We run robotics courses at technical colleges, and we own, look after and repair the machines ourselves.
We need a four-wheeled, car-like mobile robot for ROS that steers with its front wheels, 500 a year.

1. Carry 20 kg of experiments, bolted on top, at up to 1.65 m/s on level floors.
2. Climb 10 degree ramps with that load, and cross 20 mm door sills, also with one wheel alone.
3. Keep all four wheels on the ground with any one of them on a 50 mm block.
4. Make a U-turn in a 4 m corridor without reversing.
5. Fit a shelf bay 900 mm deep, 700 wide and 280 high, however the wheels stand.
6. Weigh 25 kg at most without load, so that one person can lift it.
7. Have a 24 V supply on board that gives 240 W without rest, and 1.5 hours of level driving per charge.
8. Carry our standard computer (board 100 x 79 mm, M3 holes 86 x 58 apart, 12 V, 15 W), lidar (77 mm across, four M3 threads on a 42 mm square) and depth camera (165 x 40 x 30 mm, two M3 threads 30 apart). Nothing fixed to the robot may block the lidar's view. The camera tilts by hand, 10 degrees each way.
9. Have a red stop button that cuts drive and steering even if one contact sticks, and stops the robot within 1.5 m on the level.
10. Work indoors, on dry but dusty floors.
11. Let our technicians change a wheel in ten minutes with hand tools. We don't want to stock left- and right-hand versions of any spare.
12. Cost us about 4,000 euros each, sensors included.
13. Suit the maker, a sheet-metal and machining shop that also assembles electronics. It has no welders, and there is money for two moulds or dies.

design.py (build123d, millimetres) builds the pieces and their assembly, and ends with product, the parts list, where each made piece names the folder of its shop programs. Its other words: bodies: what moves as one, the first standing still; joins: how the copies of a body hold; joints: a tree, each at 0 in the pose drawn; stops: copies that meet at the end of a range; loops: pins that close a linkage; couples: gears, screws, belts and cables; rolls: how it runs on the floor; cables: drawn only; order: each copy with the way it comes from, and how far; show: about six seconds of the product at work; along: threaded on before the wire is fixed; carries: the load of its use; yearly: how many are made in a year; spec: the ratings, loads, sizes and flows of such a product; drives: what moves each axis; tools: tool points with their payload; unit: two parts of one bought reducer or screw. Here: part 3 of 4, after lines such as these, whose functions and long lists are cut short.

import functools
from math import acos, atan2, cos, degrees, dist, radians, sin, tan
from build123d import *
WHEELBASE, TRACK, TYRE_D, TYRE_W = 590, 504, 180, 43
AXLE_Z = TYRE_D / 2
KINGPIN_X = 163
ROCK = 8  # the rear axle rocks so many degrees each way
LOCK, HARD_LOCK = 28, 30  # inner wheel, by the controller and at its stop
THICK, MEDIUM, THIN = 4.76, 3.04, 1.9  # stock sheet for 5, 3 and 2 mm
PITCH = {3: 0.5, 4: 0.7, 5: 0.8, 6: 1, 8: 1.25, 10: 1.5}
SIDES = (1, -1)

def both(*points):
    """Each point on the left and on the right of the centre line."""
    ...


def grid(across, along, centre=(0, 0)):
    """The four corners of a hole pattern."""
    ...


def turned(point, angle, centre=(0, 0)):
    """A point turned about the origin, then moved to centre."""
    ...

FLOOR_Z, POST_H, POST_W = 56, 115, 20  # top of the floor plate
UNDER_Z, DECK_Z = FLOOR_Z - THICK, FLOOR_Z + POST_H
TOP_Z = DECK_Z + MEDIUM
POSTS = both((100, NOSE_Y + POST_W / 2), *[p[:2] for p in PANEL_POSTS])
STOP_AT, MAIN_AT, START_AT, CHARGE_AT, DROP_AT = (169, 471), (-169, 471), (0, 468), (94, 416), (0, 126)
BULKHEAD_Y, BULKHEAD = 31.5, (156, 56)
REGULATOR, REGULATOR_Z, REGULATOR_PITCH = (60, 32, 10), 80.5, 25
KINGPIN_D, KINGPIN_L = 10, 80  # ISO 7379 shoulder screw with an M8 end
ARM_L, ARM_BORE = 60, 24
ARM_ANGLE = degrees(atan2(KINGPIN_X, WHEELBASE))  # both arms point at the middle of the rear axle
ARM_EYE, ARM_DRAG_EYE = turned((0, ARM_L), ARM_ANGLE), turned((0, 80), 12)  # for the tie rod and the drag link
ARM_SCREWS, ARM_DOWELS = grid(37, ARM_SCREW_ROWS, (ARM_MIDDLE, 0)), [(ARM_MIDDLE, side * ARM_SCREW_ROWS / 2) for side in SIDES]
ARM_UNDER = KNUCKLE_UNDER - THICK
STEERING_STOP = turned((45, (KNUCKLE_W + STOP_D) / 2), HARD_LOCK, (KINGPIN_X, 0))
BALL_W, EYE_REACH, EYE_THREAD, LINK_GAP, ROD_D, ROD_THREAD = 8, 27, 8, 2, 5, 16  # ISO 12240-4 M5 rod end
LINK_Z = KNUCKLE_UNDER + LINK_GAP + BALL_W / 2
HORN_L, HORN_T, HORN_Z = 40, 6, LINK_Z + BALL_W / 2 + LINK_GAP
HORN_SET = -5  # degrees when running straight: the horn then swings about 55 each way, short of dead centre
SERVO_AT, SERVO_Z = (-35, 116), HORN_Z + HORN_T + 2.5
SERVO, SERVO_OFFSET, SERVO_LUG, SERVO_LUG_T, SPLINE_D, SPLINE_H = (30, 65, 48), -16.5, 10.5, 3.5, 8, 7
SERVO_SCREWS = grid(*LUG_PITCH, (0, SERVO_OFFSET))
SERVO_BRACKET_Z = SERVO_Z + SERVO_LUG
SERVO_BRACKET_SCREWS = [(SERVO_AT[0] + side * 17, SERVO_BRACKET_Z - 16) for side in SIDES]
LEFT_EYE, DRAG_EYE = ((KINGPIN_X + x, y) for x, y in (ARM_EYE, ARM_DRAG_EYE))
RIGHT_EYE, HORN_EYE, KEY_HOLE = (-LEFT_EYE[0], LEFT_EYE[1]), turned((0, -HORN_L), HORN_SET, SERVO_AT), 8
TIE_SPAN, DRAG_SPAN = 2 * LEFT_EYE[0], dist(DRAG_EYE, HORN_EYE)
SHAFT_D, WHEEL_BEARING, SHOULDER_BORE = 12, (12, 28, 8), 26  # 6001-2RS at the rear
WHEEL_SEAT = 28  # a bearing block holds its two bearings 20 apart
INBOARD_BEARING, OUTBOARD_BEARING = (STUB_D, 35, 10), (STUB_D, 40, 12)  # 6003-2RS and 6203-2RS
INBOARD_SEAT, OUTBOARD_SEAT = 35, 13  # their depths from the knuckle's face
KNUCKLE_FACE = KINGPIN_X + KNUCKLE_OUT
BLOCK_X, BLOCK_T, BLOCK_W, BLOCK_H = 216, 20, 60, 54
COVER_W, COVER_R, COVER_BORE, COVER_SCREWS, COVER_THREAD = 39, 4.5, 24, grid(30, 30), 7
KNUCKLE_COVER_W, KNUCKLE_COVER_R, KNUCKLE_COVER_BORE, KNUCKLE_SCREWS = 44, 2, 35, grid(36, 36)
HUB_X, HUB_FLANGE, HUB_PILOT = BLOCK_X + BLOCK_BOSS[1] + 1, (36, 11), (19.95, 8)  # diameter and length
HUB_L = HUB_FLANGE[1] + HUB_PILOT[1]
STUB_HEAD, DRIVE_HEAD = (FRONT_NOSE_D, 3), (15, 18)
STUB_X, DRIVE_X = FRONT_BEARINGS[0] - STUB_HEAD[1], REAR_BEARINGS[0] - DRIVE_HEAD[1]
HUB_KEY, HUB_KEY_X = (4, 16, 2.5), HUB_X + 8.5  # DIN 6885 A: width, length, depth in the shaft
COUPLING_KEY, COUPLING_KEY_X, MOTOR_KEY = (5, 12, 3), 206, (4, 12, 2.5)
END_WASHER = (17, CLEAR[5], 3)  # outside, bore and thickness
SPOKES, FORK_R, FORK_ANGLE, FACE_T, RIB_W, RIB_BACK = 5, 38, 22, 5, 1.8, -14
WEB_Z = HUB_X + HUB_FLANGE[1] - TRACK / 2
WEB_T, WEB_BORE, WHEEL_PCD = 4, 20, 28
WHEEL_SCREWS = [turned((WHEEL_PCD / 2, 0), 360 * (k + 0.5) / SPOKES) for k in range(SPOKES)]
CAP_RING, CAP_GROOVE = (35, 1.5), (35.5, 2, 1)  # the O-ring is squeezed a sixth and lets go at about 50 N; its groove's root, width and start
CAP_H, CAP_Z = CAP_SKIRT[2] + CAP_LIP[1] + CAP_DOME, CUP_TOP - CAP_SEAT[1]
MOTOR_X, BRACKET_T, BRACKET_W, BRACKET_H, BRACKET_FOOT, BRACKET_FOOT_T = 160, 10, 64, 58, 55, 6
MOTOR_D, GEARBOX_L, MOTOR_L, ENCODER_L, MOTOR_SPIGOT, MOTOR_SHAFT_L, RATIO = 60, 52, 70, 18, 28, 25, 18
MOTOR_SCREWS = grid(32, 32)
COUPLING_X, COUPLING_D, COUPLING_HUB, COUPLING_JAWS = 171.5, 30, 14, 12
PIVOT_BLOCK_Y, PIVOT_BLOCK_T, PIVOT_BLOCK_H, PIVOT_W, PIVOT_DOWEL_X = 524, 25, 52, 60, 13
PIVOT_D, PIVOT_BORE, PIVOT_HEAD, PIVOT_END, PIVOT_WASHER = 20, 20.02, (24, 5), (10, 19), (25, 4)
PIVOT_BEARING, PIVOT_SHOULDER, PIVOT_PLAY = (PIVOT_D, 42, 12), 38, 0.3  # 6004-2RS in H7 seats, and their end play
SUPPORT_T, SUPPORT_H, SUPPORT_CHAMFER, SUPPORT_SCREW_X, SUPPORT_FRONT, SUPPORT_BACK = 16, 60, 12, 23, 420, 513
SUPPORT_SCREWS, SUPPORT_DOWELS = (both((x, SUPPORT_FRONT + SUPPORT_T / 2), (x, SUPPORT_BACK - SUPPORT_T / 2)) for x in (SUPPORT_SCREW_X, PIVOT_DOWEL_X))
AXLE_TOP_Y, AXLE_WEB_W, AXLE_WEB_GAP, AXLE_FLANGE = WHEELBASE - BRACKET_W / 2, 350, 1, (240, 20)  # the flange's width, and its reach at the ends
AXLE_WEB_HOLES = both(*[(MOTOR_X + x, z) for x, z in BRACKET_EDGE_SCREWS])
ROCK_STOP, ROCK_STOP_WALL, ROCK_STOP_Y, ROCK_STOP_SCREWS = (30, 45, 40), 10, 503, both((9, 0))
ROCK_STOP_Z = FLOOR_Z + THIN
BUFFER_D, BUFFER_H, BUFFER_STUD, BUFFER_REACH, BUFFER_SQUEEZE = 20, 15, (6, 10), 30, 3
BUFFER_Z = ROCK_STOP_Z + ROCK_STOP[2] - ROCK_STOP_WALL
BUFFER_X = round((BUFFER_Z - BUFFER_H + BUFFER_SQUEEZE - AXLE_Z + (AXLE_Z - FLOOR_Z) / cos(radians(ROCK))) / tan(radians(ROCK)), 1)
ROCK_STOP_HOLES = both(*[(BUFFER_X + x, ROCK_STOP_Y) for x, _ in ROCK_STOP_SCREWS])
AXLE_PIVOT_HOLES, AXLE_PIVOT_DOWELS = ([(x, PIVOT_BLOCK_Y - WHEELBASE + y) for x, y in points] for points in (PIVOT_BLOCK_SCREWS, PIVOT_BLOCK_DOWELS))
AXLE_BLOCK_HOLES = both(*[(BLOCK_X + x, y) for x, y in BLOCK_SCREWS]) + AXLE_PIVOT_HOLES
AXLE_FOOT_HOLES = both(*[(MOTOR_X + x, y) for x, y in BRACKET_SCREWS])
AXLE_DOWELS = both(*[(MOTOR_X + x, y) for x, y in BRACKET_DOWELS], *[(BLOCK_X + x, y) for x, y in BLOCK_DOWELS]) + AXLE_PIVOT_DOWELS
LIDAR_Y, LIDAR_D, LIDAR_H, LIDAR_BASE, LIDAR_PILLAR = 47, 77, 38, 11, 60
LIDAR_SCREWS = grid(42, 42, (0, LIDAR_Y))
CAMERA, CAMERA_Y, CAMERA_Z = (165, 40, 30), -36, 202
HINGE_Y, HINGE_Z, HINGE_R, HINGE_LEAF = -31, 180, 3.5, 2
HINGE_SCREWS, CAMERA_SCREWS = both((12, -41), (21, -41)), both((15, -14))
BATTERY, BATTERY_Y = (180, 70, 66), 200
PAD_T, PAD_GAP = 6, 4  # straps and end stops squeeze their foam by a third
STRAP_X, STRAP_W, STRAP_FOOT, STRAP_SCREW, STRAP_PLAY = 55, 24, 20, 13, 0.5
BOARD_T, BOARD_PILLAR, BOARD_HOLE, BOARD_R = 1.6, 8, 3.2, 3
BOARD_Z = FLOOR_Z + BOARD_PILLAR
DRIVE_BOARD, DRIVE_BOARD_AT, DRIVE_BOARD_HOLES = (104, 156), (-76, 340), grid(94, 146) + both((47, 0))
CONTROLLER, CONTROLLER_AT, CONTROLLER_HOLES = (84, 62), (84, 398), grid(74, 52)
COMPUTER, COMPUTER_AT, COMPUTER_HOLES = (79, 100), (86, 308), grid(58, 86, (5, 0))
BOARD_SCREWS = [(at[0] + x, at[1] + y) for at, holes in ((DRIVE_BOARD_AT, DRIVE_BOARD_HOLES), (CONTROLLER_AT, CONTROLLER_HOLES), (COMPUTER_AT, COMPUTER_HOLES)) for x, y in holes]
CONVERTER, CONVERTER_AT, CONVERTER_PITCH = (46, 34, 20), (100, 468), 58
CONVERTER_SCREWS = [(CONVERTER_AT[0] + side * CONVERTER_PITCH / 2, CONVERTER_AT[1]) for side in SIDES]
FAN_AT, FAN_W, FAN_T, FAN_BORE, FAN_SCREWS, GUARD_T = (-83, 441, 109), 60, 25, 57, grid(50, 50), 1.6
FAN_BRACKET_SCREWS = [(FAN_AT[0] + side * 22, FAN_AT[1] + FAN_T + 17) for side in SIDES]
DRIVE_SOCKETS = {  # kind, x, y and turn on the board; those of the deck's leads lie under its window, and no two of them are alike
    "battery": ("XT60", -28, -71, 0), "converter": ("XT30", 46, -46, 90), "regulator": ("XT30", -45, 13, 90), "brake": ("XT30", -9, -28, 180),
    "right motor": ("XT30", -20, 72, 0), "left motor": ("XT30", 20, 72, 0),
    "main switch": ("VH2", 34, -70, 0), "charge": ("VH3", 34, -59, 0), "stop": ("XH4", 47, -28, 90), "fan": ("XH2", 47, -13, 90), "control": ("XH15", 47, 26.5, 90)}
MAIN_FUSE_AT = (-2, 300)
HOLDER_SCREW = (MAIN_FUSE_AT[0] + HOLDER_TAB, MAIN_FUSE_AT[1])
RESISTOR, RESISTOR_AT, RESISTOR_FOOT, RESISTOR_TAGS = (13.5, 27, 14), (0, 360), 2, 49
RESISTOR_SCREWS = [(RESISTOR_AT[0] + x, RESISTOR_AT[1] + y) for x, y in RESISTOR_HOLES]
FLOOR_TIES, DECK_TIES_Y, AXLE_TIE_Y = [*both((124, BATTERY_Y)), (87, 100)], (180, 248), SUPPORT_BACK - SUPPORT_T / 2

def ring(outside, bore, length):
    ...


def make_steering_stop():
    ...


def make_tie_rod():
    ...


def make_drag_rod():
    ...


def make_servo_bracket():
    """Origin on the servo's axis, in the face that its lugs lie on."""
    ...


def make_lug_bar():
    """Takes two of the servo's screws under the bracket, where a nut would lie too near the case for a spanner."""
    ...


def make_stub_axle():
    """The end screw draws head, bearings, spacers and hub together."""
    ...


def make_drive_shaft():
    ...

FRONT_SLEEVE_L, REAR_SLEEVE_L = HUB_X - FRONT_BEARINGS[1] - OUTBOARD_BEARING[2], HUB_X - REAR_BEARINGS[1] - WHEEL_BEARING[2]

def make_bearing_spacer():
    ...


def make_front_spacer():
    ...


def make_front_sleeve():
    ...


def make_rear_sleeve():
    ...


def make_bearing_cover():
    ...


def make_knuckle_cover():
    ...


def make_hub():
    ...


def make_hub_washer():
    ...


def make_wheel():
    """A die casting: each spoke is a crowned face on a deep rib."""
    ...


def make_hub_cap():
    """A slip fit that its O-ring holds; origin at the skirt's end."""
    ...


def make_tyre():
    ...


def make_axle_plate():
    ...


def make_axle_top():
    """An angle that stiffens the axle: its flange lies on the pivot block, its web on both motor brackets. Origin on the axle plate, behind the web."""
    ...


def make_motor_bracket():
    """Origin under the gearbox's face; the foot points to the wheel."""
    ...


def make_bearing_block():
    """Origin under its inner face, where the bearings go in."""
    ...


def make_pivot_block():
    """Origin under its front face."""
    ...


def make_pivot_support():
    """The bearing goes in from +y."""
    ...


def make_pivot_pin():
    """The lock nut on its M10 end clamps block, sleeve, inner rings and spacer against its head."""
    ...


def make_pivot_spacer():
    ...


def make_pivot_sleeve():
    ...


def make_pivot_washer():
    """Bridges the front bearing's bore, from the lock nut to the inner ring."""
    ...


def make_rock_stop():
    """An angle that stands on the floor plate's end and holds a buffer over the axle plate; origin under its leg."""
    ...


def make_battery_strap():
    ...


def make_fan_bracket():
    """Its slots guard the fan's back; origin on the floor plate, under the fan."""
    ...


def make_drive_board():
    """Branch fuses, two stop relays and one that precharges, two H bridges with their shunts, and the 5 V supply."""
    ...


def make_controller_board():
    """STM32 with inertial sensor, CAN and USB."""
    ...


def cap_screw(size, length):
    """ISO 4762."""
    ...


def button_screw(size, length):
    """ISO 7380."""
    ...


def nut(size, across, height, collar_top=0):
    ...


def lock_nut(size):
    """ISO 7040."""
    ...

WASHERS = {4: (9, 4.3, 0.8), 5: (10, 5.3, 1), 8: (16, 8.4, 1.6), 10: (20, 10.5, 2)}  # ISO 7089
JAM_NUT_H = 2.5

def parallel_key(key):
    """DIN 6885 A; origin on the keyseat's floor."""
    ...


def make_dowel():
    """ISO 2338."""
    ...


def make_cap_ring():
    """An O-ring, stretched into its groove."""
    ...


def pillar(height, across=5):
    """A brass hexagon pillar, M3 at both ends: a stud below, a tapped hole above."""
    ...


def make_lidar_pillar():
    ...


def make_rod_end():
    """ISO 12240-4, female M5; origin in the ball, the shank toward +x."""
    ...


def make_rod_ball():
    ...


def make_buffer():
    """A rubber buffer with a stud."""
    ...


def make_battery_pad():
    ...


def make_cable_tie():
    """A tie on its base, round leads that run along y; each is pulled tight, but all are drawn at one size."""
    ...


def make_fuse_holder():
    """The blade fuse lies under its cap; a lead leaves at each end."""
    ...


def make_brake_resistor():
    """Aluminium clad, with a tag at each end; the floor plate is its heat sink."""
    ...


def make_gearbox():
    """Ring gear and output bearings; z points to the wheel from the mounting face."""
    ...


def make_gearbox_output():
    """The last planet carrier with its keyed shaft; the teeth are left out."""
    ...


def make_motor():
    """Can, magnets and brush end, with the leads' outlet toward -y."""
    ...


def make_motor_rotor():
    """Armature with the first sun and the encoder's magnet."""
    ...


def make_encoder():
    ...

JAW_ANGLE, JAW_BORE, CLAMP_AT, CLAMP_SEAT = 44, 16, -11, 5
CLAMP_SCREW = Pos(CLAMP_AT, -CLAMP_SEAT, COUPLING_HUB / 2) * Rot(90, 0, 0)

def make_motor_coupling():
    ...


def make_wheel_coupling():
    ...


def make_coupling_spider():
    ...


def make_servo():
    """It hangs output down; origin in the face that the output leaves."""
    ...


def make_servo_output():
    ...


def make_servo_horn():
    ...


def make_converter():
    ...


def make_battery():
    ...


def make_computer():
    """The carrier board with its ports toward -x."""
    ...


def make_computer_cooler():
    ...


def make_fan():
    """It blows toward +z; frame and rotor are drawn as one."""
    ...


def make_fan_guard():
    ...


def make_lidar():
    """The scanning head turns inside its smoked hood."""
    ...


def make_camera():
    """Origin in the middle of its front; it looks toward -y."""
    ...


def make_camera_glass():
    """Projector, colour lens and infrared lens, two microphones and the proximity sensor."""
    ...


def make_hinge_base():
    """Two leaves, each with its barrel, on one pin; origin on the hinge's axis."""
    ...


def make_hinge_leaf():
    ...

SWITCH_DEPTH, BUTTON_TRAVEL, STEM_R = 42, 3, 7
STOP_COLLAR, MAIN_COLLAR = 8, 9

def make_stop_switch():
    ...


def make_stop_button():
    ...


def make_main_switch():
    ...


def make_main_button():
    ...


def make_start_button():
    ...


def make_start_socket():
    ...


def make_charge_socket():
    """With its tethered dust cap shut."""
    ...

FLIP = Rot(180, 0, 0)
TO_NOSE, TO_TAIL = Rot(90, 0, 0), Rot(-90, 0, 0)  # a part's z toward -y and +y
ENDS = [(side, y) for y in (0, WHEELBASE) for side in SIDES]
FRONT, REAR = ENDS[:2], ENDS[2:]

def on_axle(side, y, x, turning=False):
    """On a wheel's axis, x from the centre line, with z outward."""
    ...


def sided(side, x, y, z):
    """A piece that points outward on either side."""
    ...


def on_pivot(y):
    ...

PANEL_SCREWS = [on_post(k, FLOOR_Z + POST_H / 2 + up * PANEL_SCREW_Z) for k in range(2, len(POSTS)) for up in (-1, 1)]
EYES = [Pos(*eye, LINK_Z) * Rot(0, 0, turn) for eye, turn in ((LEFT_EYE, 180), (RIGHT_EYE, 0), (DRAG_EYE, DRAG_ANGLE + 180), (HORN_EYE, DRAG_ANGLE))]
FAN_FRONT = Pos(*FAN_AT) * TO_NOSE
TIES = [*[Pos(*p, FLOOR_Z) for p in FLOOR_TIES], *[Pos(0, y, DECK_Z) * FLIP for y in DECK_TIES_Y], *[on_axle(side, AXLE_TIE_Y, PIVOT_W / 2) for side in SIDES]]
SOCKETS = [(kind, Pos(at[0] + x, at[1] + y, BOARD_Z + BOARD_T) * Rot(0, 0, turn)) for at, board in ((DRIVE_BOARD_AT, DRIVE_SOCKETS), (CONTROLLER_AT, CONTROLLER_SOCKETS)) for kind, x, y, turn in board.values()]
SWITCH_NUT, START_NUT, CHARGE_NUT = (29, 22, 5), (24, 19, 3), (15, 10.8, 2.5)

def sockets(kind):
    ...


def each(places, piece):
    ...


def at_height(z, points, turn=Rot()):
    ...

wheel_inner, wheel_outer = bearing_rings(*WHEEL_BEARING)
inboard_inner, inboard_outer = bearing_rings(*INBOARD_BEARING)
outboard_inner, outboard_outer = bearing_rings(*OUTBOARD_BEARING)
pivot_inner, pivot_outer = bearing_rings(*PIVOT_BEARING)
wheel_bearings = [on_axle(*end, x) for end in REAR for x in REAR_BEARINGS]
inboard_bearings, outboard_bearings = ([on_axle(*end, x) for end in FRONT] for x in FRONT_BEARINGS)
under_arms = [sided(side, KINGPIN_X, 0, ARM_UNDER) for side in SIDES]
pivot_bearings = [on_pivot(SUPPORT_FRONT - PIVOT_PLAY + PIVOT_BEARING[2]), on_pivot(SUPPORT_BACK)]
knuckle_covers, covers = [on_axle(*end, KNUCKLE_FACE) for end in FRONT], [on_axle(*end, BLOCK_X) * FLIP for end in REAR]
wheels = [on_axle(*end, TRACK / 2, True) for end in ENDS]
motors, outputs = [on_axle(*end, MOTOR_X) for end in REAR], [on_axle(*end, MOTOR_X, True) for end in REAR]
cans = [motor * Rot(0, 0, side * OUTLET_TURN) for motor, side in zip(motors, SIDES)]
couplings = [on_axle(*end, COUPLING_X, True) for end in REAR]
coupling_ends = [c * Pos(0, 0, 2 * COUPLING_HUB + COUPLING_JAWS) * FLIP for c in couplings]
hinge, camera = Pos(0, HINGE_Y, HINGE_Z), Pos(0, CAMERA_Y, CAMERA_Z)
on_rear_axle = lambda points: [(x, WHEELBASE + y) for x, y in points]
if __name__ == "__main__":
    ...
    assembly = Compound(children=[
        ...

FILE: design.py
        *each(at_height(FLOOR_Z, both(STEERING_STOP)), make_steering_stop()),  # Steering stop
        *each(at_height(UNDER_Z, both(STEERING_STOP) + ROCK_STOP_HOLES, FLIP), cap_screw(5, 16)),  # Stop screw
        *each(EYES, make_rod_end()),  # Rod end
        *each(EYES, make_rod_ball()),  # Rod ball
        *each([eye * Pos(EYE_REACH, 0, 0) * Rot(0, 90, 0) for eye in EYES], nut(5, 8, JAM_NUT_H)),  # Jam nut
        EYES[1] * Pos(TIE_SPAN / 2, 0, 0) * Rot(0, 90, 0) * make_tie_rod(),  # Tie rod-1
        EYES[3] * Pos(DRAG_SPAN / 2, 0, 0) * Rot(0, 90, 0) * make_drag_rod(),  # Drag rod-1
        *each([*[eye * Pos(0, 0, -BALL_W / 2 - LINK_GAP) for eye in EYES[:3]], EYES[3] * Pos(0, 0, BALL_W / 2)], ring(10, 5.2, LINK_GAP)),  # Link spacer
        *each(at_height(ARM_UNDER, [LEFT_EYE, DRAG_EYE], FLIP), button_screw(5, 25)),  # Left link bolt
        Pos(*RIGHT_EYE, ARM_UNDER) * FLIP * button_screw(5, 25),  # Right link bolt-1
        *each([eye * Pos(0, 0, BALL_W / 2) for eye in EYES[:3]], lock_nut(5)),  # Link nut
        Pos(*HORN_EYE, LINK_Z - BALL_W / 2) * FLIP * cap_screw(5, 16),  # Horn bolt-1
        Pos(*SERVO_AT, HORN_Z) * Rot(0, 0, HORN_SET) * make_servo_horn(),  # Servo horn-1
        Pos(*SERVO_AT, HORN_Z) * FLIP * cap_screw(3, 8),  # Horn screw-1
        Pos(*SERVO_AT, SERVO_Z) * make_servo(),  # Servo-1
        Pos(*SERVO_AT, SERVO_Z) * Rot(0, 0, HORN_SET) * make_servo_output(),  # Servo output-1
        Pos(*SERVO_AT, SERVO_BRACKET_Z) * make_servo_bracket(),  # Servo bracket-1
        *each([Pos(*SERVO_AT, SERVO_BRACKET_Z + SERVO_LUG_T) * Pos(*p) for p in SERVO_SCREWS], cap_screw(4, 12)),  # Lug screw
        *each([Pos(*SERVO_AT, SERVO_BRACKET_Z - MEDIUM - THICK) * Pos(0, y) for _, y in SERVO_SCREWS[::2]], make_lug_bar()),  # Lug bar
        *each([Pos(x, BULKHEAD_Y + THICK + MEDIUM, z) * TO_TAIL for x, z in SERVO_BRACKET_SCREWS], button_screw(4, 8)),  # Servo screw
        *each(wheel_bearings, wheel_inner),  # Wheel bearing inner
        *each(wheel_bearings, wheel_outer),  # Wheel bearing outer
        *each(inboard_bearings, inboard_inner),  # Inboard bearing inner
        *each(inboard_bearings, inboard_outer),  # Inboard bearing outer
        *each(outboard_bearings, outboard_inner),  # Outboard bearing inner
        *each(outboard_bearings, outboard_outer),  # Outboard bearing outer
        *each(knuckle_covers, make_knuckle_cover()),  # Knuckle cover
        *each(covers, make_bearing_cover()),  # Bearing cover
        *each([c * Pos(*p, THIN) for c in knuckle_covers for p in KNUCKLE_SCREWS] + [c * Pos(*p, MEDIUM) for c in covers for p in COVER_SCREWS], button_screw(3, 8)),  # Cover screw
        *each([on_axle(*end, STUB_X, True) for end in FRONT], make_stub_axle()),  # Stub axle
        *each([inner * Pos(0, 0, WHEEL_BEARING[2]) for inner in wheel_bearings[::2]], make_bearing_spacer()),  # Bearing spacer
        *each([inner * Pos(0, 0, INBOARD_BEARING[2]) for inner in inboard_bearings], make_front_spacer()),  # Front spacer
        *each([on_axle(*end, HUB_X) * FLIP for end in FRONT], make_front_sleeve()),  # Front sleeve
        *each([on_axle(*end, DRIVE_X, True) for end in REAR], make_drive_shaft()),  # Drive shaft
        *each([on_axle(*end, HUB_X - REAR_SLEEVE_L) for end in REAR], make_rear_sleeve()),  # Rear sleeve
        *each([on_axle(*end, HUB_KEY_X, True) * Pos(SHAFT_D / 2 - HUB_KEY[2], 0, 0) for end in ENDS], parallel_key(HUB_KEY)),  # Hub key
        *each([on_axle(*end, HUB_X, True) for end in ENDS], make_hub()),  # Hub
        *each([on_axle(*end, HUB_X + HUB_L) for end in ENDS], make_hub_washer()),  # Hub washer
        *each([on_axle(*end, HUB_X + HUB_L + END_WASHER[2]) for end in ENDS], cap_screw(5, 12)),  # Hub screw
        *each(wheels, make_wheel()),  # Wheel
        *each(wheels, make_tyre()),  # Tyre
        *each([wheel * Pos(*p, WEB_Z + WEB_T) for wheel in wheels for p in WHEEL_SCREWS], cap_screw(4, 12)),  # Wheel screw
        *each([wheel * Pos(0, 0, CAP_Z) for wheel in wheels], make_hub_cap()),  # Hub cap
        *each([wheel * Pos(0, 0, CAP_Z + CAP_GROOVE[2] + CAP_GROOVE[1] / 2) for wheel in wheels], make_cap_ring()),  # Cap ring
        Pos(0, WHEELBASE, UNDER_Z) * make_axle_plate(),  # Axle plate-1
        Pos(0, AXLE_TOP_Y, FLOOR_Z) * make_axle_top(),  # Axle top-1
        *each(at_height(UNDER_Z, SUPPORT_DOWELS + on_rear_axle(AXLE_DOWELS)) + [arm * Pos(*p) for arm in under_arms for p in ARM_DOWELS], make_dowel()),  # Dowel
        *each([sided(side, MOTOR_X, WHEELBASE, FLOOR_Z) for side in SIDES], make_motor_bracket()),  # Motor bracket
        *each([sided(side, BLOCK_X, WHEELBASE, FLOOR_Z) for side in SIDES], make_bearing_block()),  # Bearing block
        *each(at_height(UNDER_Z, on_rear_axle(AXLE_BLOCK_HOLES), FLIP), cap_screw(5, 16)),  # Block screw
        *each(at_height(FLOOR_Z + BRACKET_FOOT_T, on_rear_axle(AXLE_FOOT_HOLES)), ring(*WASHERS[5])),  # Foot washer
        *each(at_height(FLOOR_Z + BRACKET_FOOT_T + WASHERS[5][2], on_rear_axle(AXLE_FOOT_HOLES)), cap_screw(5, 20)),  # Foot screw
        *each(at_height(UNDER_Z, on_rear_axle(AXLE_FOOT_HOLES), FLIP), lock_nut(5)),  # Foot nut
        *each(at_height(FLOOR_Z + PIVOT_BLOCK_H + MEDIUM, on_rear_axle(AXLE_PIVOT_HOLES)), button_screw(5, 12)),  # Top screw
        *each([Pos(x, AXLE_TOP_Y - MEDIUM, FLOOR_Z + z) * TO_NOSE for x, z in AXLE_WEB_HOLES], button_screw(5, 12)),  # Top screw
        *each(at_height(ROCK_STOP_Z, both((BUFFER_X, ROCK_STOP_Y))), make_rock_stop()),  # Rock stop

        *each(at_height(BUFFER_Z, both((BUFFER_X, ROCK_STOP_Y + BUFFER_REACH)), FLIP), make_buffer()),  # Rock buffer
        *each(motors, make_gearbox()),  # Gearbox
        *each(outputs, make_gearbox_output()),  # Gearbox output
        *each(cans, make_motor()),  # Motor
        *each(motors, make_motor_rotor()),  # Motor rotor
        *each(cans, make_encoder()),  # Encoder
        *each([motor * Pos(*p, BRACKET_T) for motor in motors for p in MOTOR_SCREWS], cap_screw(5, 20)),  # Motor screw
        *each(couplings, make_motor_coupling()),  # Motor coupling
        *each([c * Pos(0, 0, COUPLING_HUB) for c in couplings], make_coupling_spider()),  # Coupling spider
        *each(coupling_ends, make_wheel_coupling()),  # Wheel coupling
        *each([c * CLAMP_SCREW for c in couplings + coupling_ends], cap_screw(3, 12)),  # Clamp screw
        *each([on_axle(*end, COUPLING_KEY_X, True) * Pos(DRIVE_HEAD[0] / 2 - COUPLING_KEY[2], 0, 0) for end in REAR], parallel_key(COUPLING_KEY)),  # Coupling key
        Pos(0, PIVOT_BLOCK_Y, FLOOR_Z) * make_pivot_block(),  # Pivot block-1
        on_pivot(PIVOT_BLOCK_Y + PIVOT_BLOCK_T) * Rot(0, 0, 90) * make_pivot_pin(),  # Pivot pin-1
        on_pivot(PIVOT_BLOCK_Y) * make_pivot_sleeve(),  # Pivot sleeve-1
        on_pivot(SUPPORT_BACK - PIVOT_BEARING[2]) * make_pivot_spacer(),  # Pivot spacer-1
        on_pivot(SUPPORT_FRONT - PIVOT_PLAY) * make_pivot_washer(),  # Pivot washer-1
        on_pivot(SUPPORT_FRONT - PIVOT_PLAY - PIVOT_WASHER[1]) * lock_nut(10),  # Pivot nut-1
        *each([Pos(0, SUPPORT_FRONT + SUPPORT_T / 2, FLOOR_Z) * Rot(0, 0, 180), Pos(0, SUPPORT_BACK - SUPPORT_T / 2, FLOOR_Z)], make_pivot_support()),  # Pivot support
        *each(at_height(UNDER_Z, SUPPORT_SCREWS, FLIP), cap_screw(6, 16)),  # Support screw
        *each(pivot_bearings, pivot_inner),  # Pivot bearing inner
        *each(pivot_bearings, pivot_outer),  # Pivot bearing outer
        Pos(0, BATTERY_Y, FLOOR_Z) * make_battery(),  # Battery-1
        *each(at_height(FLOOR_Z + BATTERY[2] + PAD_GAP, both((STRAP_X, BATTERY_Y))), make_battery_pad()),  # Battery pad
        *each([Pos(side * (BATTERY[0] / 2 + PAD_T), BATTERY_Y, FLOOR_Z + BATTERY[2] / 2) * Rot(0, side * 90, 90) for side in SIDES], make_battery_pad()),  # Battery pad
        *each(at_height(FLOOR_Z, both((STRAP_X, BATTERY_Y))), make_battery_strap()),  # Battery strap
        *each(at_height(FLOOR_Z, BOARD_SCREWS), pillar(BOARD_PILLAR)),  # Board pillar
        *each(at_height(BOARD_Z + BOARD_T, BOARD_SCREWS), button_screw(3, 6)),  # Board screw
        Pos(*DRIVE_BOARD_AT, BOARD_Z) * make_drive_board(),  # Drive board-1
        Pos(*CONTROLLER_AT, BOARD_Z) * make_controller_board(),  # Controller board-1
        *sockets("XT60"),  # XT60 connector
        *sockets("XT30"),  # XT30 connector
        *sockets("VH2"),  # VH2 connector
        *sockets("VH3"),  # VH3 connector
        *sockets("XH2"),  # XH2 connector
        *sockets("XH3"),  # XH3 connector
        *sockets("XH4"),  # XH4 connector
        *sockets("XH15"),  # XH15 connector
        *sockets("USB"),  # USB connector
        Pos(*COMPUTER_AT, BOARD_Z) * make_computer(),  # Computer-1
        Pos(*COMPUTER_AT, BOARD_Z) * make_computer_cooler(),  # Computer cooler-1
        Pos(*CONVERTER_AT, FLOOR_Z) * make_converter(),  # Converter-1
        Pos(*MAIN_FUSE_AT, FLOOR_Z) * make_fuse_holder(),  # Main fuse holder-1
        Pos(*RESISTOR_AT, FLOOR_Z) * make_brake_resistor(),  # Brake resistor-1
        *each(at_height(FLOOR_Z + RESISTOR_FOOT, RESISTOR_SCREWS), cap_screw(3, 6)),  # Resistor screw
        *each(TIES, make_cable_tie()),  # Cable tie
        *each(at_height(FLOOR_Z + 3, CONVERTER_SCREWS + [HOLDER_SCREW]) + at_height(FLOOR_Z + MEDIUM, FAN_BRACKET_SCREWS), cap_screw(4, 8)),  # Mount screw
        Pos(FAN_AT[0], FAN_AT[1] + FAN_T, FLOOR_Z) * make_fan_bracket(),  # Fan bracket-1
        FAN_FRONT * Pos(0, 0, -FAN_T) * make_fan(),  # Fan-1
        FAN_FRONT * make_fan_guard(),  # Fan guard-1
        *each([FAN_FRONT * Pos(*p, GUARD_T) for p in FAN_SCREWS], button_screw(4, 35)),  # Fan screw
        *each([FAN_FRONT * Pos(*p, -FAN_T - MEDIUM) * FLIP for p in FAN_SCREWS], lock_nut(4)),  # Fan nut
        Pos(0, LIDAR_Y, TOP_Z + LIDAR_PILLAR) * make_lidar(),  # Lidar-1
        *each(at_height(TOP_Z + LIDAR_PILLAR, LIDAR_SCREWS, FLIP), make_lidar_pillar()),  # Lidar pillar
        *each(at_height(DECK_Z, LIDAR_SCREWS, FLIP), button_screw(3, 8)),  # Lidar screw
        camera * make_camera(),  # Camera-1
        camera * make_camera_glass(),  # Camera glass-1
        hinge * make_hinge_base(),  # Hinge base-1
        hinge * make_hinge_leaf(),  # Hinge leaf-1
        *each(at_height(TOP_Z + HINGE_LEAF, HINGE_SCREWS) + at_height(CAMERA_Z - CAMERA[2] / 2 - HINGE_LEAF, CAMERA_SCREWS, FLIP), button_screw(3, 6)),  # Hinge screw
        Pos(*STOP_AT, TOP_Z) * make_stop_switch(),  # Stop switch-1
        Pos(*STOP_AT, TOP_Z + STOP_COLLAR) * make_stop_button(),  # Stop button-1
        Pos(*MAIN_AT, TOP_Z) * make_main_switch(),  # Main switch-1
        Pos(*MAIN_AT, TOP_Z + MAIN_COLLAR) * make_main_button(),  # Main button-1
        *each(at_height(DECK_Z, [STOP_AT, MAIN_AT], FLIP), ring(*SWITCH_NUT)),  # Switch nut
        Pos(*START_AT, TOP_Z) * make_start_button(),  # Start button-1
        Pos(*START_AT, DECK_Z) * FLIP * ring(*START_NUT),  # Start nut-1
        Pos(*START_AT, TOP_Z) * make_start_socket(),  # Start plug-1
        Pos(*CHARGE_AT, TOP_Z) * make_charge_socket(),  # Charge socket-1
        Pos(*CHARGE_AT, DECK_Z) * FLIP * ring(*CHARGE_NUT),  # Charge nut-1
    ])


# ================================================================ product
def copies(piece, first, last=None):
    return [f"{piece}-{n}" for n in range(first, (last or first) + 1)]


def share(piece, k, count):
    """The k-th set of count copies."""
    return copies(piece, (k - 1) * count + 1, k * count)


def numbered(k, *pieces):
    return [f"{piece}-{k}" for piece in pieces]


def made(piece, material, finish, **more):
    return {piece: {"folder": piece.lower().replace(" ", "_"), "material": material, "finish": finish, **more}}


def unit(name, finish, material, grams, *threads):
    return {"bought": name, "finish": finish, "material": material, "grams": grams, **({"threads": list(threads)} if threads else {})}


def thread(d, start, end, male=False, pitch=None):
    return {"male": male, "d": d, "pitch": pitch or PITCH[d], "from": list(start), "to": list(end)}


def along_z(d, points, start, end, **more):
    return [thread(d, (x, y, start), (x, y, end), **more) for x, y in points]


def standard(name, *pieces):
    return {piece: {"bought": name, "finish": "stainless steel"} for piece in pieces}


PLATE, SHEET, PROFILE, STEEL, STAINLESS = "aluminium 6061-T6", "aluminium 5052-H32", "aluminium 6063-T6", "steel C45", "stainless steel 303"
BRIGHT, BLACK = "aluminium", "black plastic"
CENTRE = [(0, 0)]
GEARMOTOR = "planetary gearbox motor 60 mm, 24 V 100 W, 18:1, with 500-line two-channel encoder"
SERVO_NAME = "digital servo 60 kg cm, 7.4 V, steel gears, 180 degrees"
COUPLING = "jaw coupling D30 L40, keyed clamping hubs 12 and 15"
CLAMP_THREAD = thread(3, (CLAMP_AT, 0.5, COUPLING_HUB / 2), (CLAMP_AT, 9, COUPLING_HUB / 2))
CAMERA_NAME = "depth camera 165 x 40 x 30, USB, 5 V 2.5 W"
COMPUTER_NAME = "computer Jetson Orin Nano with carrier, heat sink and fan, 12 V 15 W"
STOP_NAME, MAIN_NAME = "emergency stop switch 22 mm, latching, 2 NC, 24 V 6 A", "main switch, latching mushroom 22 mm, 24 V 20 A"
ROD_END, HINGE_NAME = "rod end ISO 12240-4 M5 female", "torque hinge 76 mm, 0.5 N m"

PIECES = {}
for name in ("Floor plate", "Deck", "Nose plate", "Bulkhead", "Beam", "Knuckle", "Knuckle cover", "Lower collar", "Upper collar", "Kingpin cap", "Front spacer", "Bearing cover",
             "Bearing spacer", "Front sleeve", "Rear sleeve", "Hub", "Hub cap", "Axle plate", "Motor bracket", "Bearing block", "Pivot block", "Pivot support", "Pivot sleeve",
             "Pivot spacer", "Rock stop", "Lug bar"):
    PIECES |= made(name, PLATE, BRIGHT)
for name in ("Side panel", "Rear panel", "Axle top", "Servo bracket", "Battery strap", "Fan bracket"):
    PIECES |= made(name, SHEET, BRIGHT)
for name in ("Stub axle", "Drive shaft"):
    PIECES |= made(name, STEEL, "blackened steel")
for name in ("Pivot pin", "Pivot washer"):
    PIECES |= made(name, "alloy steel 42CrMo4", "blackened steel")  # bar that is sold quenched and tempered
for name in ("Steering stop", "Hub washer", "Tie rod"):
    PIECES |= made(name, STAINLESS, "stainless steel")
PIECES |= made("Drag rod", "stainless steel 304", "stainless steel")
PIECES |= made("Post", PROFILE, BRIGHT) | made("Wheel", "aluminium A380", "black paint") | made("Tyre", "rubber NR", "black rubber")
PIECES |= made("Drive board", "FR4", "green plastic") | made("Controller board", "FR4", "green plastic")
PIECES |= made("Steering arm", "aluminium 7075-T6", BRIGHT) | made("Kingpin sleeve", STAINLESS, "stainless steel")
PIECES |= {
    **standard("ISO4762 M3x6", "Resistor screw"), **standard("ISO4762 M3x8", "Horn screw"), **standard("ISO4762 M3x10", "Regulator screw"), **standard("ISO4762 M3x12", "Clamp screw"),
    **standard("ISO4762 M4x8", "Panel screw", "Mount screw"), **standard("ISO4762 M4x12", "Lug screw", "Wheel screw"),
    **standard("ISO4762 M5x12", "Hub screw"), **standard("ISO4762 M5x16", "Post screw", "Horn bolt", "Block screw", "Stop screw"),
    **standard("ISO4762 M5x20", "Motor screw", "Foot screw"), **standard("ISO4762 M6x16", "Support screw"),
    **standard("ISO7380 M3x6", "Board screw", "Hinge screw"), **standard("ISO7380 M3x8", "Cover screw", "Lidar screw"),
    **standard("ISO7380 M4x8", "Sheet screw", "Servo screw"), **standard("ISO7380 M4x12", "Arm screw"), **standard("ISO7380 M4x35", "Fan screw"),
    **standard("ISO7380 M5x12", "Top screw"), **standard("ISO7380 M5x25", "Left link bolt", "Right link bolt"),
    **standard("ISO10642 M4x10", "Corner screw"), **standard("ISO7089 M4", "Panel washer"), **standard("ISO7089 M5", "Deck washer", "Foot washer"),
    **standard("ISO7089 M8", "Nut washer"), **standard("ISO7089 M10", "Head washer"), **standard("ISO10511 M4", "Fan nut"),
    **standard("ISO4035 M5", "Jam nut"), **standard("ISO7040 M5", "Link nut", "Foot nut"), **standard("ISO7040 M8", "Kingpin nut"), **standard("ISO7040 M10", "Pivot nut"),
    **standard("BEARING 6001", "Wheel bearing inner", "Wheel bearing outer"), **standard("BEARING 6004", "Pivot bearing inner", "Pivot bearing outer"),
    **standard("BEARING 6003", "Inboard bearing inner", "Inboard bearing outer"), **standard("BEARING 6203", "Outboard bearing inner", "Outboard bearing outer"),
    **standard("ISO2338 4x10", "Dowel"), "Cap ring": {"bought": "ORING 35x1.5", "finish": "black rubber", "material": "rubber NBR"},
    "Kingpin bush": unit("flanged plain bush ISO 3547 15 x 17 x 9, steel backed, PTFE lined", "zinc steel", "steel", 5),
    "Kingpin": unit("shoulder screw ISO 7379 10 x 80", "blackened steel", "steel", 64, thread(8, (0, 0, -KINGPIN_L), (0, 0, -KINGPIN_L - 13), male=True)),
    "Hub key": unit("parallel key DIN 6885 A 4 x 4 x 16", "steel", "steel", 1.9),
    "Coupling key": unit("parallel key DIN 6885 A 5 x 5 x 12", "steel", "steel", 2.1),
    "Link spacer": unit("spacer 5.2 x 10 x 2", "stainless steel", "stainless steel", 0.9),
    "Rod end": unit(ROD_END, "zinc steel", "steel", 14, thread(5, (EYE_REACH, 0, 0), (EYE_REACH - 11, 0, 0))),
    "Rod ball": unit(ROD_END, "chrome", "steel", 4),
    "Slot nut": unit("T-slot nut M4 with spring ball, slot 6", "zinc steel", "steel", 3.5, *along_z(4, CENTRE, -0.6, -5.1)),
    "Corner bracket": unit("cast corner bracket 22 x 22 x 17", "chrome", "zinc", 15),
    "Panel grommet": unit("grommet 20 mm for 2 mm sheet", "black rubber", "rubber", 1),
    "Deck grommet": unit("grommet 20 mm for 3 mm sheet", "black rubber", "rubber", 1),
    "Rock buffer": unit("rubber buffer 20 x 15 with M6 x 10 stud, 120 N/mm", "black rubber", "rubber", 11, *along_z(BUFFER_STUD[0], CENTRE, 0, -BUFFER_STUD[1], male=True)),
    "Board pillar": unit("hexagon pillar M3 x 8, male and female", "brass", "brass", 1.4, *along_z(3, CENTRE, 0, -5, male=True), *along_z(3, CENTRE, BOARD_PILLAR, BOARD_PILLAR - 6)),
    "Lidar pillar": unit("hexagon pillar M3 x 60, male and female", "brass", "brass", 9, *along_z(3, CENTRE, 0, -5, male=True), *along_z(3, CENTRE, LIDAR_PILLAR, LIDAR_PILLAR - 6)),
    "Battery pad": unit("self-adhesive foam tape 24 x 6", "black foam", "foam", 1.2),
    "Cable tie": unit("cable tie 3.6 on a self-adhesive base 13 x 13", BLACK, "PA6", 1),
    "Main fuse holder": unit("in-line holder with cap and screw tab, with ATO blade fuse 32 V 40 A", BLACK, "PA6", 14),
    "Brake resistor": unit("wire-wound resistor 1 ohm 25 W, aluminium clad", "#b8902c paint", "aluminium", 14),
    "Gearbox": unit(GEARMOTOR, "steel", "steel", 600, *along_z(5, MOTOR_SCREWS, 0, -11)),
    "Gearbox output": unit(GEARMOTOR, "steel", "steel", 250),
    "Motor": unit(GEARMOTOR, "black paint", "steel", 800),
    "Motor rotor": unit(GEARMOTOR, "copper", "steel", 420),
    "Encoder": unit(GEARMOTOR, BLACK, "ABS", 40),
    "Motor coupling": unit(COUPLING, BRIGHT, "aluminium", 30, CLAMP_THREAD),
    "Coupling spider": unit(COUPLING, "#a01818 plastic", "polyurethane", 5),
    "Wheel coupling": unit(COUPLING, BRIGHT, "aluminium", 28, CLAMP_THREAD),
    "Servo": unit(SERVO_NAME, BLACK, "aluminium", 150),
    "Servo output": unit(SERVO_NAME, "steel", "steel", 10, *along_z(3, CENTRE, -SPLINE_H, 8 - SPLINE_H)),
    "Servo horn": unit("servo horn 40 mm, 18-tooth spline", BRIGHT, "aluminium", 9, *along_z(5, [(0, -HORN_L)], 0, HORN_T)),
    "Servo regulator": unit("DC converter 24 V to 7.4 V 8 A, potted, with the pulse line passed through", BLACK, "aluminium", 40, *along_z(3, grid(REGULATOR_PITCH, REGULATOR_PITCH), 0, 7)),
    "Converter": unit("DC converter 24 V to 12 V 5 A, potted", BRIGHT, "aluminium", 60),
    "Battery": unit("battery pack LiFePO4 24 V 6 Ah 144 Wh, 20 A, 40 A for 10 s, with BMS protection board and thermistor", "#20406a plastic", "ABS", 1400),
    "Computer": unit(COMPUTER_NAME, "#16301c plastic", "FR4", 110),
    "Computer cooler": unit(COMPUTER_NAME, "black paint", "aluminium", 65),
    "Fan": unit("fan 60 x 25, 24 V 2 W", BLACK, "PBT", 60),
    "Fan guard": unit("wire finger guard 60 mm", "chrome", "steel", 9),
    "Lidar": unit("lidar 360 degrees, time of flight, 30 m, USB, 5 V 2 W", BLACK, "PC", 200, *along_z(3, [(x, y - LIDAR_Y) for x, y in LIDAR_SCREWS], 0, 6)),
    "Camera": unit(CAMERA_NAME, "#2c2d30 plastic", "ABS", 280, *along_z(3, [(x, y - CAMERA_Y) for x, y in CAMERA_SCREWS], -CAMERA[2] / 2, 6 - CAMERA[2] / 2)),
    "Camera glass": unit(CAMERA_NAME, BLACK, "PC", 10),
    "Hinge base": unit(HINGE_NAME, "chrome", "steel", 26),
    "Hinge leaf": unit(HINGE_NAME, "blackened steel", "steel", 30),
    "Stop switch": unit(STOP_NAME, BLACK, "PA6", 35, *along_z(22, CENTRE, 0, -16, male=True, pitch=1)),
    "Stop button": unit(STOP_NAME, "#e8282a plastic", "PA6", 15),
    "Main switch": unit(MAIN_NAME, "chrome", "zinc", 55, *along_z(22, CENTRE, 0, -16, male=True, pitch=1)),
    "Main button": unit(MAIN_NAME, "#ee3a22 plastic", "PA6", 12),
    "Switch nut": unit("panel ring nut M22 x 1", BLACK, "PA6", 2, *along_z(22, CENTRE, 0, SWITCH_NUT[2], pitch=1)),
    "Start button": unit("push button switch 19 mm, flush, momentary, 24 V 2 A", "stainless steel", "stainless steel", 22, *along_z(19, CENTRE, 0, -22, male=True, pitch=1)),
    "Start nut": unit("panel ring nut M19 x 1", "chrome", "brass", 4, *along_z(19, CENTRE, 0, START_NUT[2], pitch=1)),
    "Start plug": unit("push-on connector for a 19 mm button", "#e07a18 plastic", "PA6", 4),
    "Charge socket": unit("DC charge socket 5.5 x 2.1 with dust cap, 30 V 5 A", BLACK, "PA6", 6, *along_z(10.8, CENTRE, 0, -12, male=True, pitch=1)),
    "Charge nut": unit("panel ring nut M11 x 1", "chrome", "brass", 2, *along_z(10.8, CENTRE, 0, CHARGE_NUT[2], pitch=1)),
    "XT60 connector": unit("connector pair XT60, 30 A, 60 A for 10 s", "#e8b818 plastic", "PA6", 7),
    "XT30 connector": unit("connector pair XT30, 15 A", "#e8b818 plastic", "PA6", 2),
    **{f"XH{n} connector": unit(f"connector pair JST XH, {n} pins, 3 A", "white plastic", "PA6", 0.3 * n) for n in (2, 3, 4, 15)},
    **{f"VH{n} connector": unit(f"connector pair JST VH, {n} pins, 10 A", "white plastic", "PA6", 0.8 * n) for n in (2, 3)},
    "USB connector": unit("connector pair USB micro-B, upright", BLACK, "PBT", 3),
}


def socket_copy(index):
    kind = SOCKETS[index][0]
    return f"{kind} connector-{sum(k == kind for k, _ in SOCKETS[:index + 1])}"


DRIVE_PLUGS = [socket_copy(k) for k in range(len(DRIVE_SOCKETS))]
CONTROLLER_PLUGS = [socket_copy(k) for k in range(len(DRIVE_SOCKETS), len(SOCKETS))]
AXLE_DOWEL_COPIES = copies("Dowel", len(SUPPORT_DOWELS) + 1, len(SUPPORT_DOWELS) + len(AXLE_DOWELS))
ARM_DOWEL_COPIES = {k: [f"Dowel-{len(SUPPORT_DOWELS + AXLE_DOWELS) + 2 * k - n}" for n in (1, 0)] for k in (1, 2)}
LINK_EYES = {1: [1, 3], 2: [2]}  # the rod ends that stand on each arm
LINK_BOLTS = {1: copies("Left link bolt", 1, 2), 2: ["Right link bolt-1"]}
HAND = {1: "left", 2: "right"}
WHEEL_NAMES = {1: "front left wheel", 2: "front right wheel", 3: "rear left wheel", 4: "rear right wheel"}


def rings(k, ring):
    """The inner or the outer rings of the bearings of wheel k."""
    return numbered(k, f"Inboard bearing {ring}", f"Outboard bearing {ring}") if k in HAND else share(f"Wheel bearing {ring}", k - 2, 2)


def turning(k):
    """What turns with wheel k, at the front or the rear."""
    return numbered(k, "Wheel", "Tyre", "Hub", "Hub key", "Hub washer", "Hub screw", "Hub cap", "Cap ring") + share("Wheel screw", k, SPOKES) + rings(k, "inner")


def housed(k):
    """What stands still round the shaft of wheel k."""
    return [*rings(k, "outer"), f"Knuckle cover-{k}" if k in HAND else f"Bearing cover-{k - 2}", *share("Cover screw", k, 4)]


BODIES = {
    "frame": ["Floor plate-1"],
    "horn": ["Servo output-1", "Servo horn-1", "Horn screw-1", "Horn bolt-1", "Link spacer-4", "Rod ball-4"],
    "drag link": ["Drag rod-1", *copies("Rod end", 3, 4), *copies("Jam nut", 3, 4)],
    "tie rod": ["Tie rod-1", *copies("Rod end", 1, 2), *copies("Jam nut", 1, 2)],
    "rear axle": ["Axle plate-1", "Axle top-1", *numbered(1, "Pivot block", "Pivot pin", "Pivot sleeve", "Pivot spacer", "Pivot washer", "Pivot nut"), *copies("Pivot bearing inner", 1, 2),
                  *[c for piece in ("Block screw", "Foot washer", "Foot screw", "Foot nut", "Motor screw") for c in copies(piece, 1, 8)], *copies("Top screw", 1, 8), *AXLE_DOWEL_COPIES, *housed(3), *housed(4),
                  *[c for k in HAND for c in numbered(k, "Motor bracket", "Bearing block", "Gearbox", "Motor", "Encoder")]],
    "camera": ["Camera-1", "Camera glass-1", "Hinge leaf-1", *copies("Hinge screw", 5, 6)],
    "stop button": ["Stop button-1"],
    "main button": ["Main button-1"],
}
for k, hand in HAND.items():
    BODIES[f"{hand} knuckle"] = numbered(k, "Knuckle", "Steering arm") + share("Arm screw", k, 4) + ARM_DOWEL_COPIES[k] + share("Kingpin bush", k, 2) + housed(k)
    BODIES[f"{hand} knuckle"] += LINK_BOLTS[k] + [c for n in LINK_EYES[k] for c in numbered(n, "Link nut", "Link spacer", "Rod ball")]
    BODIES[WHEEL_NAMES[k]] = turning(k) + numbered(k, "Stub axle", "Front spacer", "Front sleeve")
    BODIES[WHEEL_NAMES[k + 2]] = turning(k + 2) + numbered(k, "Drive shaft", "Bearing spacer", "Rear sleeve", "Coupling key", "Wheel coupling", "Coupling spider", "Motor coupling", "Gearbox output", "Clamp screw") + [f"Clamp screw-{k + 2}"]
    BODIES[f"{hand} rotor"] = numbered(k, "Motor rotor")

JOINS = [["Deck grommet-1", "Deck-1", "snap"], ["Start plug-1", "Start button-1", "press"]]  # the plug's sprung contacts grip the button's blades
JOINS += [[f"Cable tie-{n}", base, "glue"] for n, base in enumerate(["Floor plate-1"] * len(FLOOR_TIES) + ["Deck-1"] * len(DECK_TIES_Y) + ["Pivot support-2"] * 2, 1)]
JOINS += [[c, "Drive board-1", "solder"] for c in DRIVE_PLUGS] + [[c, "Controller board-1", "solder"] for c in CONTROLLER_PLUGS]
JOINS += [[c, "Floor plate-1", "press"] for c in copies("Dowel", 1, len(SUPPORT_DOWELS))] + [[c, "Axle plate-1", "press"] for c in AXLE_DOWEL_COPIES]
for k in WHEEL_NAMES:
    JOINS += [[f"Tyre-{k}", f"Wheel-{k}", "overmould"], [f"Cap ring-{k}", f"Hub cap-{k}", "press"], [f"Cap ring-{k}", f"Wheel-{k}", "press"]]
for k in HAND:
    JOINS += [[f"Panel grommet-{k}", "Rear panel-1", "snap"], [f"Battery pad-{k}", f"Battery strap-{k}", "glue"], [f"Battery pad-{k + 2}", "Battery-1", "glue"],
              [f"Motor coupling-{k}", f"Gearbox output-{k}", "clamp"], [f"Wheel coupling-{k}", f"Drive shaft-{k}", "clamp"]]
    JOINS += [[c, f"Knuckle-{k}", "press"] for c in share("Kingpin bush", k, 2)] + [[c, f"Steering arm-{k}", "press"] for c in ARM_DOWEL_COPIES[k]]

LOCKED = {"Servo horn-1": ["Horn bolt-1"], "Servo output-1": ["Horn screw-1"], "Pivot block-1": copies("Block screw", 5, 8) + copies("Top screw", 1, 4)}
for k in WHEEL_NAMES:
    LOCKED |= {f"Hub-{k}": share("Wheel screw", k, SPOKES), f"Stub axle-{k}" if k in HAND else f"Drive shaft-{k - 2}": [f"Hub screw-{k}"]}
for k in HAND:
    LOCKED |= {f"Knuckle-{k}": share("Arm screw", k, 4) + share("Cover screw", k, 4), f"Gearbox-{k}": share("Motor screw", k, 4), f"Pivot support-{k}": share("Support screw", k, 2),
               f"Bearing block-{k}": copies("Block screw", 1, 4)[k - 1::2] + share("Cover screw", k + 2, 4), f"Motor bracket-{k}": copies("Top screw", 5, 8)[k - 1::2],
               f"Lug bar-{k}": share("Lug screw", k, 2)}
JOINS += [[screw, piece, "glue"] for piece, screws in LOCKED.items() for screw in screws]


def swing(pivot, radius, other, span, side):
    """The bearing of a lever whose end lies span from the other point."""
    gap = dist(pivot, other)
    return degrees(atan2(other[1] - pivot[1], other[0] - pivot[0]) + side * acos((radius ** 2 + gap ** 2 - span ** 2) / (2 * radius * gap)))


OUTER_LOCK = swing((-KINGPIN_X, 0), ARM_L, turned(ARM_EYE, LOCK, (KINGPIN_X, 0)), TIE_SPAN, 1) - (90 - ARM_ANGLE)
SERVO_RANGE = [round(swing(SERVO_AT, HORN_L, turned(ARM_DRAG_EYE, angle, (KINGPIN_X, 0)), DRAG_SPAN, -1) + 90 - HORN_SET, 1) for angle in (LOCK, -OUTER_LOCK)]
X, Y, Z = [1, 0, 0], [0, 1, 0], [0, 0, 1]


def joint(name, on, moves, at, axis, kind="hinge", **more):
    return {"name": name, "type": kind, "on": on, "moves": moves, "at": list(at), "axis": axis, **more}


JOINTS = [
    joint("steer", "frame", "horn", (*SERVO_AT, SERVO_Z), Z, range=SERVO_RANGE),
    joint("drag link", "horn", "drag link", (*HORN_EYE, LINK_Z), Z),
    joint("left kingpin", "frame", "left knuckle", (KINGPIN_X, 0, AXLE_Z), Z),
    joint("right kingpin", "frame", "right knuckle", (-KINGPIN_X, 0, AXLE_Z), Z),
    joint("tie rod", "left knuckle", "tie rod", (*LEFT_EYE, LINK_Z), Z),
    joint("rock", "frame", "rear axle", (0, SUPPORT_BACK - PIVOT_BEARING[2] / 2, AXLE_Z), Y, range=[-ROCK, ROCK], holds_by="load"),  # uneven ground moves it
    joint("camera tilt", "frame", "camera", (0, HINGE_Y, HINGE_Z), X, range=[-20, 15], holds_by=["Hinge base-1", "Hinge leaf-1"]),
    joint("stop button", "frame", "stop button", (*STOP_AT, TOP_Z), Z, "slide", range=[-BUTTON_TRAVEL, 0], holds_by=["Stop switch-1", "Stop button-1"]),
    joint("main button", "frame", "main button", (*MAIN_AT, TOP_Z), Z, "slide", range=[-BUTTON_TRAVEL, 0], holds_by=["Main switch-1", "Main button-1"]),
]
for (k, hand), side in zip(HAND.items(), SIDES):
    JOINTS += [joint(WHEEL_NAMES[k], f"{hand} knuckle", WHEEL_NAMES[k], (side * (KNUCKLE_FACE - INBOARD_SEAT / 2), 0, AXLE_Z), X),
               joint(WHEEL_NAMES[k + 2], "rear axle", WHEEL_NAMES[k + 2], (side * (BLOCK_X + WHEEL_SEAT / 2), WHEELBASE, AXLE_Z), X),
               joint(f"{hand} rotor", "rear axle", f"{hand} rotor", (side * (MOTOR_X - GEARBOX_L - MOTOR_L / 2), WHEELBASE, AXLE_Z), X)]


# ---------------------------------------------------------------- order of assembly
def put(names, way=None, travel=40):
    return {"put": [names] if isinstance(names, str) else list(names), **({"from": list(way), "travel": travel} if way else {})}


def group(name, *steps):
    return {"group": name, "steps": list(steps)}


def bearing(kind, n):
    return numbered(n, f"{kind} bearing inner", f"{kind} bearing outer")


ABOVE, BELOW, AHEAD, BEHIND = (0, 0, 1), (0, 0, -1), (0, -1, 0), (0, 1, 0)


def turning_way(side, x=1, y=0):
    """A direction across a wheel's shaft; the keys lie toward its +x."""
    return tuple((on_axle(side, 0, 0, True) * Pos(x, y, 0)).position - Vector(0, 0, AXLE_Z))


def hub_steps(k, side):
    out = (side, 0, 0)
    return [put(f"Hub key-{k}", turning_way(side), 10), put(f"Hub-{k}", out), put(f"Hub washer-{k}", out, 10), put(f"Hub screw-{k}", out, 20)]


def knuckle_group(k, side):
    out, inward, hand = (side, 0, 0), (-side, 0, 0), HAND[k]
    return group(
        f"{hand} knuckle", put(f"Knuckle-{k}"), put(f"Kingpin bush-{2 * k - 1}", BELOW, 15), put(f"Kingpin bush-{2 * k}", ABOVE, 15),
        put(bearing("Inboard", k), out, 45), put(f"Front spacer-{k}", out), put(bearing("Outboard", k), out),
        put(f"Knuckle cover-{k}", out, 10), put(share("Cover screw", k, 4), out, 15), put(f"Stub axle-{k}", inward, 130), put(f"Front sleeve-{k}", out, 60), *hub_steps(k, side),
        group(f"{hand} arm", put(f"Steering arm-{k}"), put(ARM_DOWEL_COPIES[k], ABOVE, 15), put(LINK_BOLTS[k], BELOW, 30)), put(f"@{hand} arm", BELOW, 15),
        put(share("Arm screw", k, 4), BELOW, 15), put([f"Link spacer-{n}" for n in LINK_EYES[k]], ABOVE, 25), put(f"Kingpin sleeve-{k}", ABOVE, 55))


def link_group(name, rod_name, first):
    steps = [put(rod_name)]
    for n in (first, first + 1):
        way = tuple(EYES[n - 1].position - (EYES[n - 1] * Pos(1, 0, 0)).position)
        steps += [put(f"Jam nut-{n}", way, 20), put(numbered(n, "Rod end", "Rod ball"), way, 15)]
    return group(name, *steps)


def drive_steps(k, side):
    """Motor, coupling and bearing block are put together aside, and lowered onto their four dowels."""
    out, inward, hand = (side, 0, 0), (-side, 0, 0), HAND[k]
    drive = group(
        f"{hand} drive", put(f"Motor bracket-{k}"), put(numbered(k, "Gearbox", "Gearbox output", "Motor", "Motor rotor", "Encoder"), inward), put(share("Motor screw", k, 4), out, 25),
        group(f"{hand} coupling", put(numbered(k, "Motor coupling", "Coupling spider", "Wheel coupling")), put(f"Clamp screw-{k}", turning_way(side, 0, -1), 25), put(f"Clamp screw-{k + 2}", turning_way(side, 0, 1), 25)),
        put(f"@{hand} coupling", out, 60),
        group(f"{hand} bearing block", put(f"Bearing block-{k}"), put(bearing("Wheel", 2 * k), inward), put(f"Bearing spacer-{k}", inward), put(bearing("Wheel", 2 * k - 1), inward),
              put(f"Bearing cover-{k}", inward, 10), put(share("Cover screw", k + 2, 4), inward, 15), put(f"Drive shaft-{k}", inward, 70), put(f"Coupling key-{k}", turning_way(side), 10),
              put(f"Rear sleeve-{k}", out), *hub_steps(k + 2, side)),
        put(f"@{hand} bearing block", out))
    return [drive, put(f"@{hand} drive", ABOVE, 80), put(copies("Block screw", 1, 4)[k - 1::2], BELOW, 20),
            *[put(copies(piece, 1, 8)[k - 1::2], way, 25) for piece, way in (("Foot washer", ABOVE), ("Foot screw", ABOVE), ("Foot nut", BELOW))]]


def panel_steps(k, side):
    """A side panel is screwed to its three posts on the bench, and so sets their angles and keeps them from turning."""
    steps = [put(f"Side panel-{k}")]
    for post in range(2 + k, len(POSTS) + 1, 2):
        lower, upper = 2 * post - 5, 2 * post - 4
        way = tuple((PANEL_SCREWS[lower] * Pos(0, 0, 1)).position - PANEL_SCREWS[lower].position)
        steps += [group(f"post {post}", put(f"Post-{post}"), put(f"Slot nut-{lower}", BELOW, 25), put(f"Slot nut-{upper}", ABOVE, 25)), put(f"@post {post}", [-v for v in way], 15),
                  put(copies("Panel washer", lower, upper), way, 10), put(copies("Panel screw", lower, upper), way, 15)]
    return [group(f"{HAND[k]} side", *steps), put(f"@{HAND[k]} side", ABOVE, 110), put(copies("Post screw", 3, 8)[k - 1::2], BELOW, 20)]


def battery_steps(k, side):
    """The end stop is pushed against the pack, which lies there already."""
    return [put(f"Corner bracket-{k + 4}", (side, 0, 0), 10), put(f"Corner screw-{k + 8}", ABOVE),
            group(f"{HAND[k]} strap", put(f"Battery strap-{k}"), put(f"Battery pad-{k}", BELOW, 70)), put(f"@{HAND[k]} strap", ABOVE, 80)]


def wheel_steps(k, side):
    out = (side, 0, 0)
    tyre = {**put(f"Tyre-{k}"), "in_place": "poured"}  # the rubber is pressed on and cured in its mould
    return [group(WHEEL_NAMES[k], put(f"Wheel-{k}"), tyre), put(f"@{WHEEL_NAMES[k]}", out, 50), put(share("Wheel screw", k, SPOKES), out),
            group(f"cap {k}", put(f"Hub cap-{k}"), put(f"Cap ring-{k}", (-side, 0, 0), 10)), put(f"@cap {k}", out, 15)]


ORDER = [
    # The kingpins stand on their heads on the bench, and all that they carry is lowered onto them until their nuts are on.
    put(copies("Kingpin", 1, 2)), put(copies("Head washer", 1, 2), ABOVE, 100),

    group("floor", put("Floor plate-1"), put(copies("Dowel", 3, 4), ABOVE, 15), put(copies("Steering stop", 1, 2), ABOVE, 15), put(copies("Stop screw", 1, 2), BELOW, 20),
          group("bulkhead", put("Bulkhead-1"), put(copies("Corner bracket", 3, 4), AHEAD, 15), put(copies("Corner screw", 3, 4), AHEAD)),
          put("@bulkhead", ABOVE), put(copies("Corner screw", 7, 8), ABOVE),
          group("nose plate", put("Nose plate-1"), put("Servo regulator-1", BEHIND, 15), put(copies("Regulator screw", 1, 4), AHEAD, 15), put(copies("Corner bracket", 1, 2), AHEAD, 15), put(copies("Corner screw", 1, 2), AHEAD)),
          put("@nose plate", ABOVE, 70), put(copies("Corner screw", 5, 6), ABOVE)),
    put("@floor", ABOVE, 100), put(copies("Lower collar", 1, 2), ABOVE, 100), knuckle_group(1, 1), put("@left knuckle", ABOVE, 100), knuckle_group(2, -1), put("@right knuckle", ABOVE, 100),
    put(copies("Upper collar", 1, 2), ABOVE), put("Beam-1", ABOVE), put(copies("Kingpin cap", 1, 2), ABOVE, 25), put(copies("Nut washer", 1, 2), ABOVE, 15), put(copies("Kingpin nut", 1, 2), ABOVE, 20),
    link_group("tie rod", "Tie rod-1", 1), put("@tie rod", ABOVE, 60), put(copies("Link nut", 1, 2), ABOVE, 20),
    group("servo", put("Servo bracket-1"), put(["Servo-1", "Servo output-1"], ABOVE), put(copies("Lug bar", 1, 2), BELOW, 15), put(copies("Lug screw", 1, 4), ABOVE, 50),
          put("Servo horn-1", BELOW, 10), put("Horn screw-1", BELOW, 15), put("Link spacer-4", BELOW, 10), link_group("drag link", "Drag rod-1", 3), put("@drag link", BELOW, 15), put("Horn bolt-1", BELOW, 25)),
    put("@servo", ABOVE, 70), put(copies("Servo screw", 1, 2), BEHIND, 12), put("Link nut-3", ABOVE, 20),
    group("rear support", put("Pivot support-2"), put(bearing("Pivot", 2), BEHIND, 15)), put("@rear support", ABOVE, 15), put(copies("Support screw", 3, 4), BELOW, 20),
    group("rear panel", put("Rear panel-1"), put(copies("Panel grommet", 1, 2), AHEAD, 10)), put("@rear panel", BEHIND), put(copies("Sheet screw", 1, 2), ABOVE, 15),
    put(copies("Rock stop", 1, 2), AHEAD), put(copies("Stop screw", 3, 6), BELOW, 20), put(copies("Rock buffer", 1, 2), BELOW, 15),
    group("rear axle", put("Axle plate-1"), put(AXLE_DOWEL_COPIES, ABOVE, 15),
          group("pivot", put("Pivot block-1"), put("Pivot pin-1", BEHIND, 160), put("Pivot sleeve-1", AHEAD, 140)), put("@pivot", ABOVE, 15), put(copies("Block screw", 5, 8), BELOW, 20),
          *drive_steps(1, 1), *drive_steps(2, -1), put("Axle top-1", ABOVE, 70), put(copies("Top screw", 5, 8), AHEAD, 15), put(copies("Top screw", 1, 4), ABOVE, 15)),
    put("@rear axle", BEHIND, 130), put("Pivot spacer-1", AHEAD, 110),
    group("front support", put("Pivot support-1"), put(bearing("Pivot", 1), AHEAD, 15)), put("@front support", AHEAD), put("Pivot washer-1", AHEAD, 25), put("Pivot nut-1", AHEAD, 20),
    put(copies("Dowel", 1, 2), BELOW, 15), put(copies("Support screw", 1, 2), BELOW, 20),
    group("fan", put("Fan bracket-1"), put("Fan-1", AHEAD, 10), put("Fan guard-1", AHEAD, 10), put(copies("Fan screw", 1, 4), AHEAD), put(copies("Fan nut", 1, 4), BEHIND, 10)), put("@fan", ABOVE, 70),
    put(["Converter-1", "Main fuse holder-1", "Brake resistor-1"], ABOVE, 70), put(copies("Mount screw", 1, 5), ABOVE, 15), put(copies("Resistor screw", 1, 2), ABOVE, 20),
    put("Cable tie-6", (1, 0, 0), 10), put("Cable tie-7", (-1, 0, 0), 10), put(copies("Board pillar", 1, len(BOARD_SCREWS)), ABOVE, 15),
    group("drive board", put("Drive board-1"), put(DRIVE_PLUGS, ABOVE, 10)), put("@drive board", ABOVE, 70),
    group("controller", put("Controller board-1"), put(CONTROLLER_PLUGS, ABOVE, 10)), put("@controller", ABOVE, 70),
    put(["Computer-1", "Computer cooler-1"], ABOVE, 70), put(copies("Board screw", 1, len(BOARD_SCREWS)), ABOVE, 15),
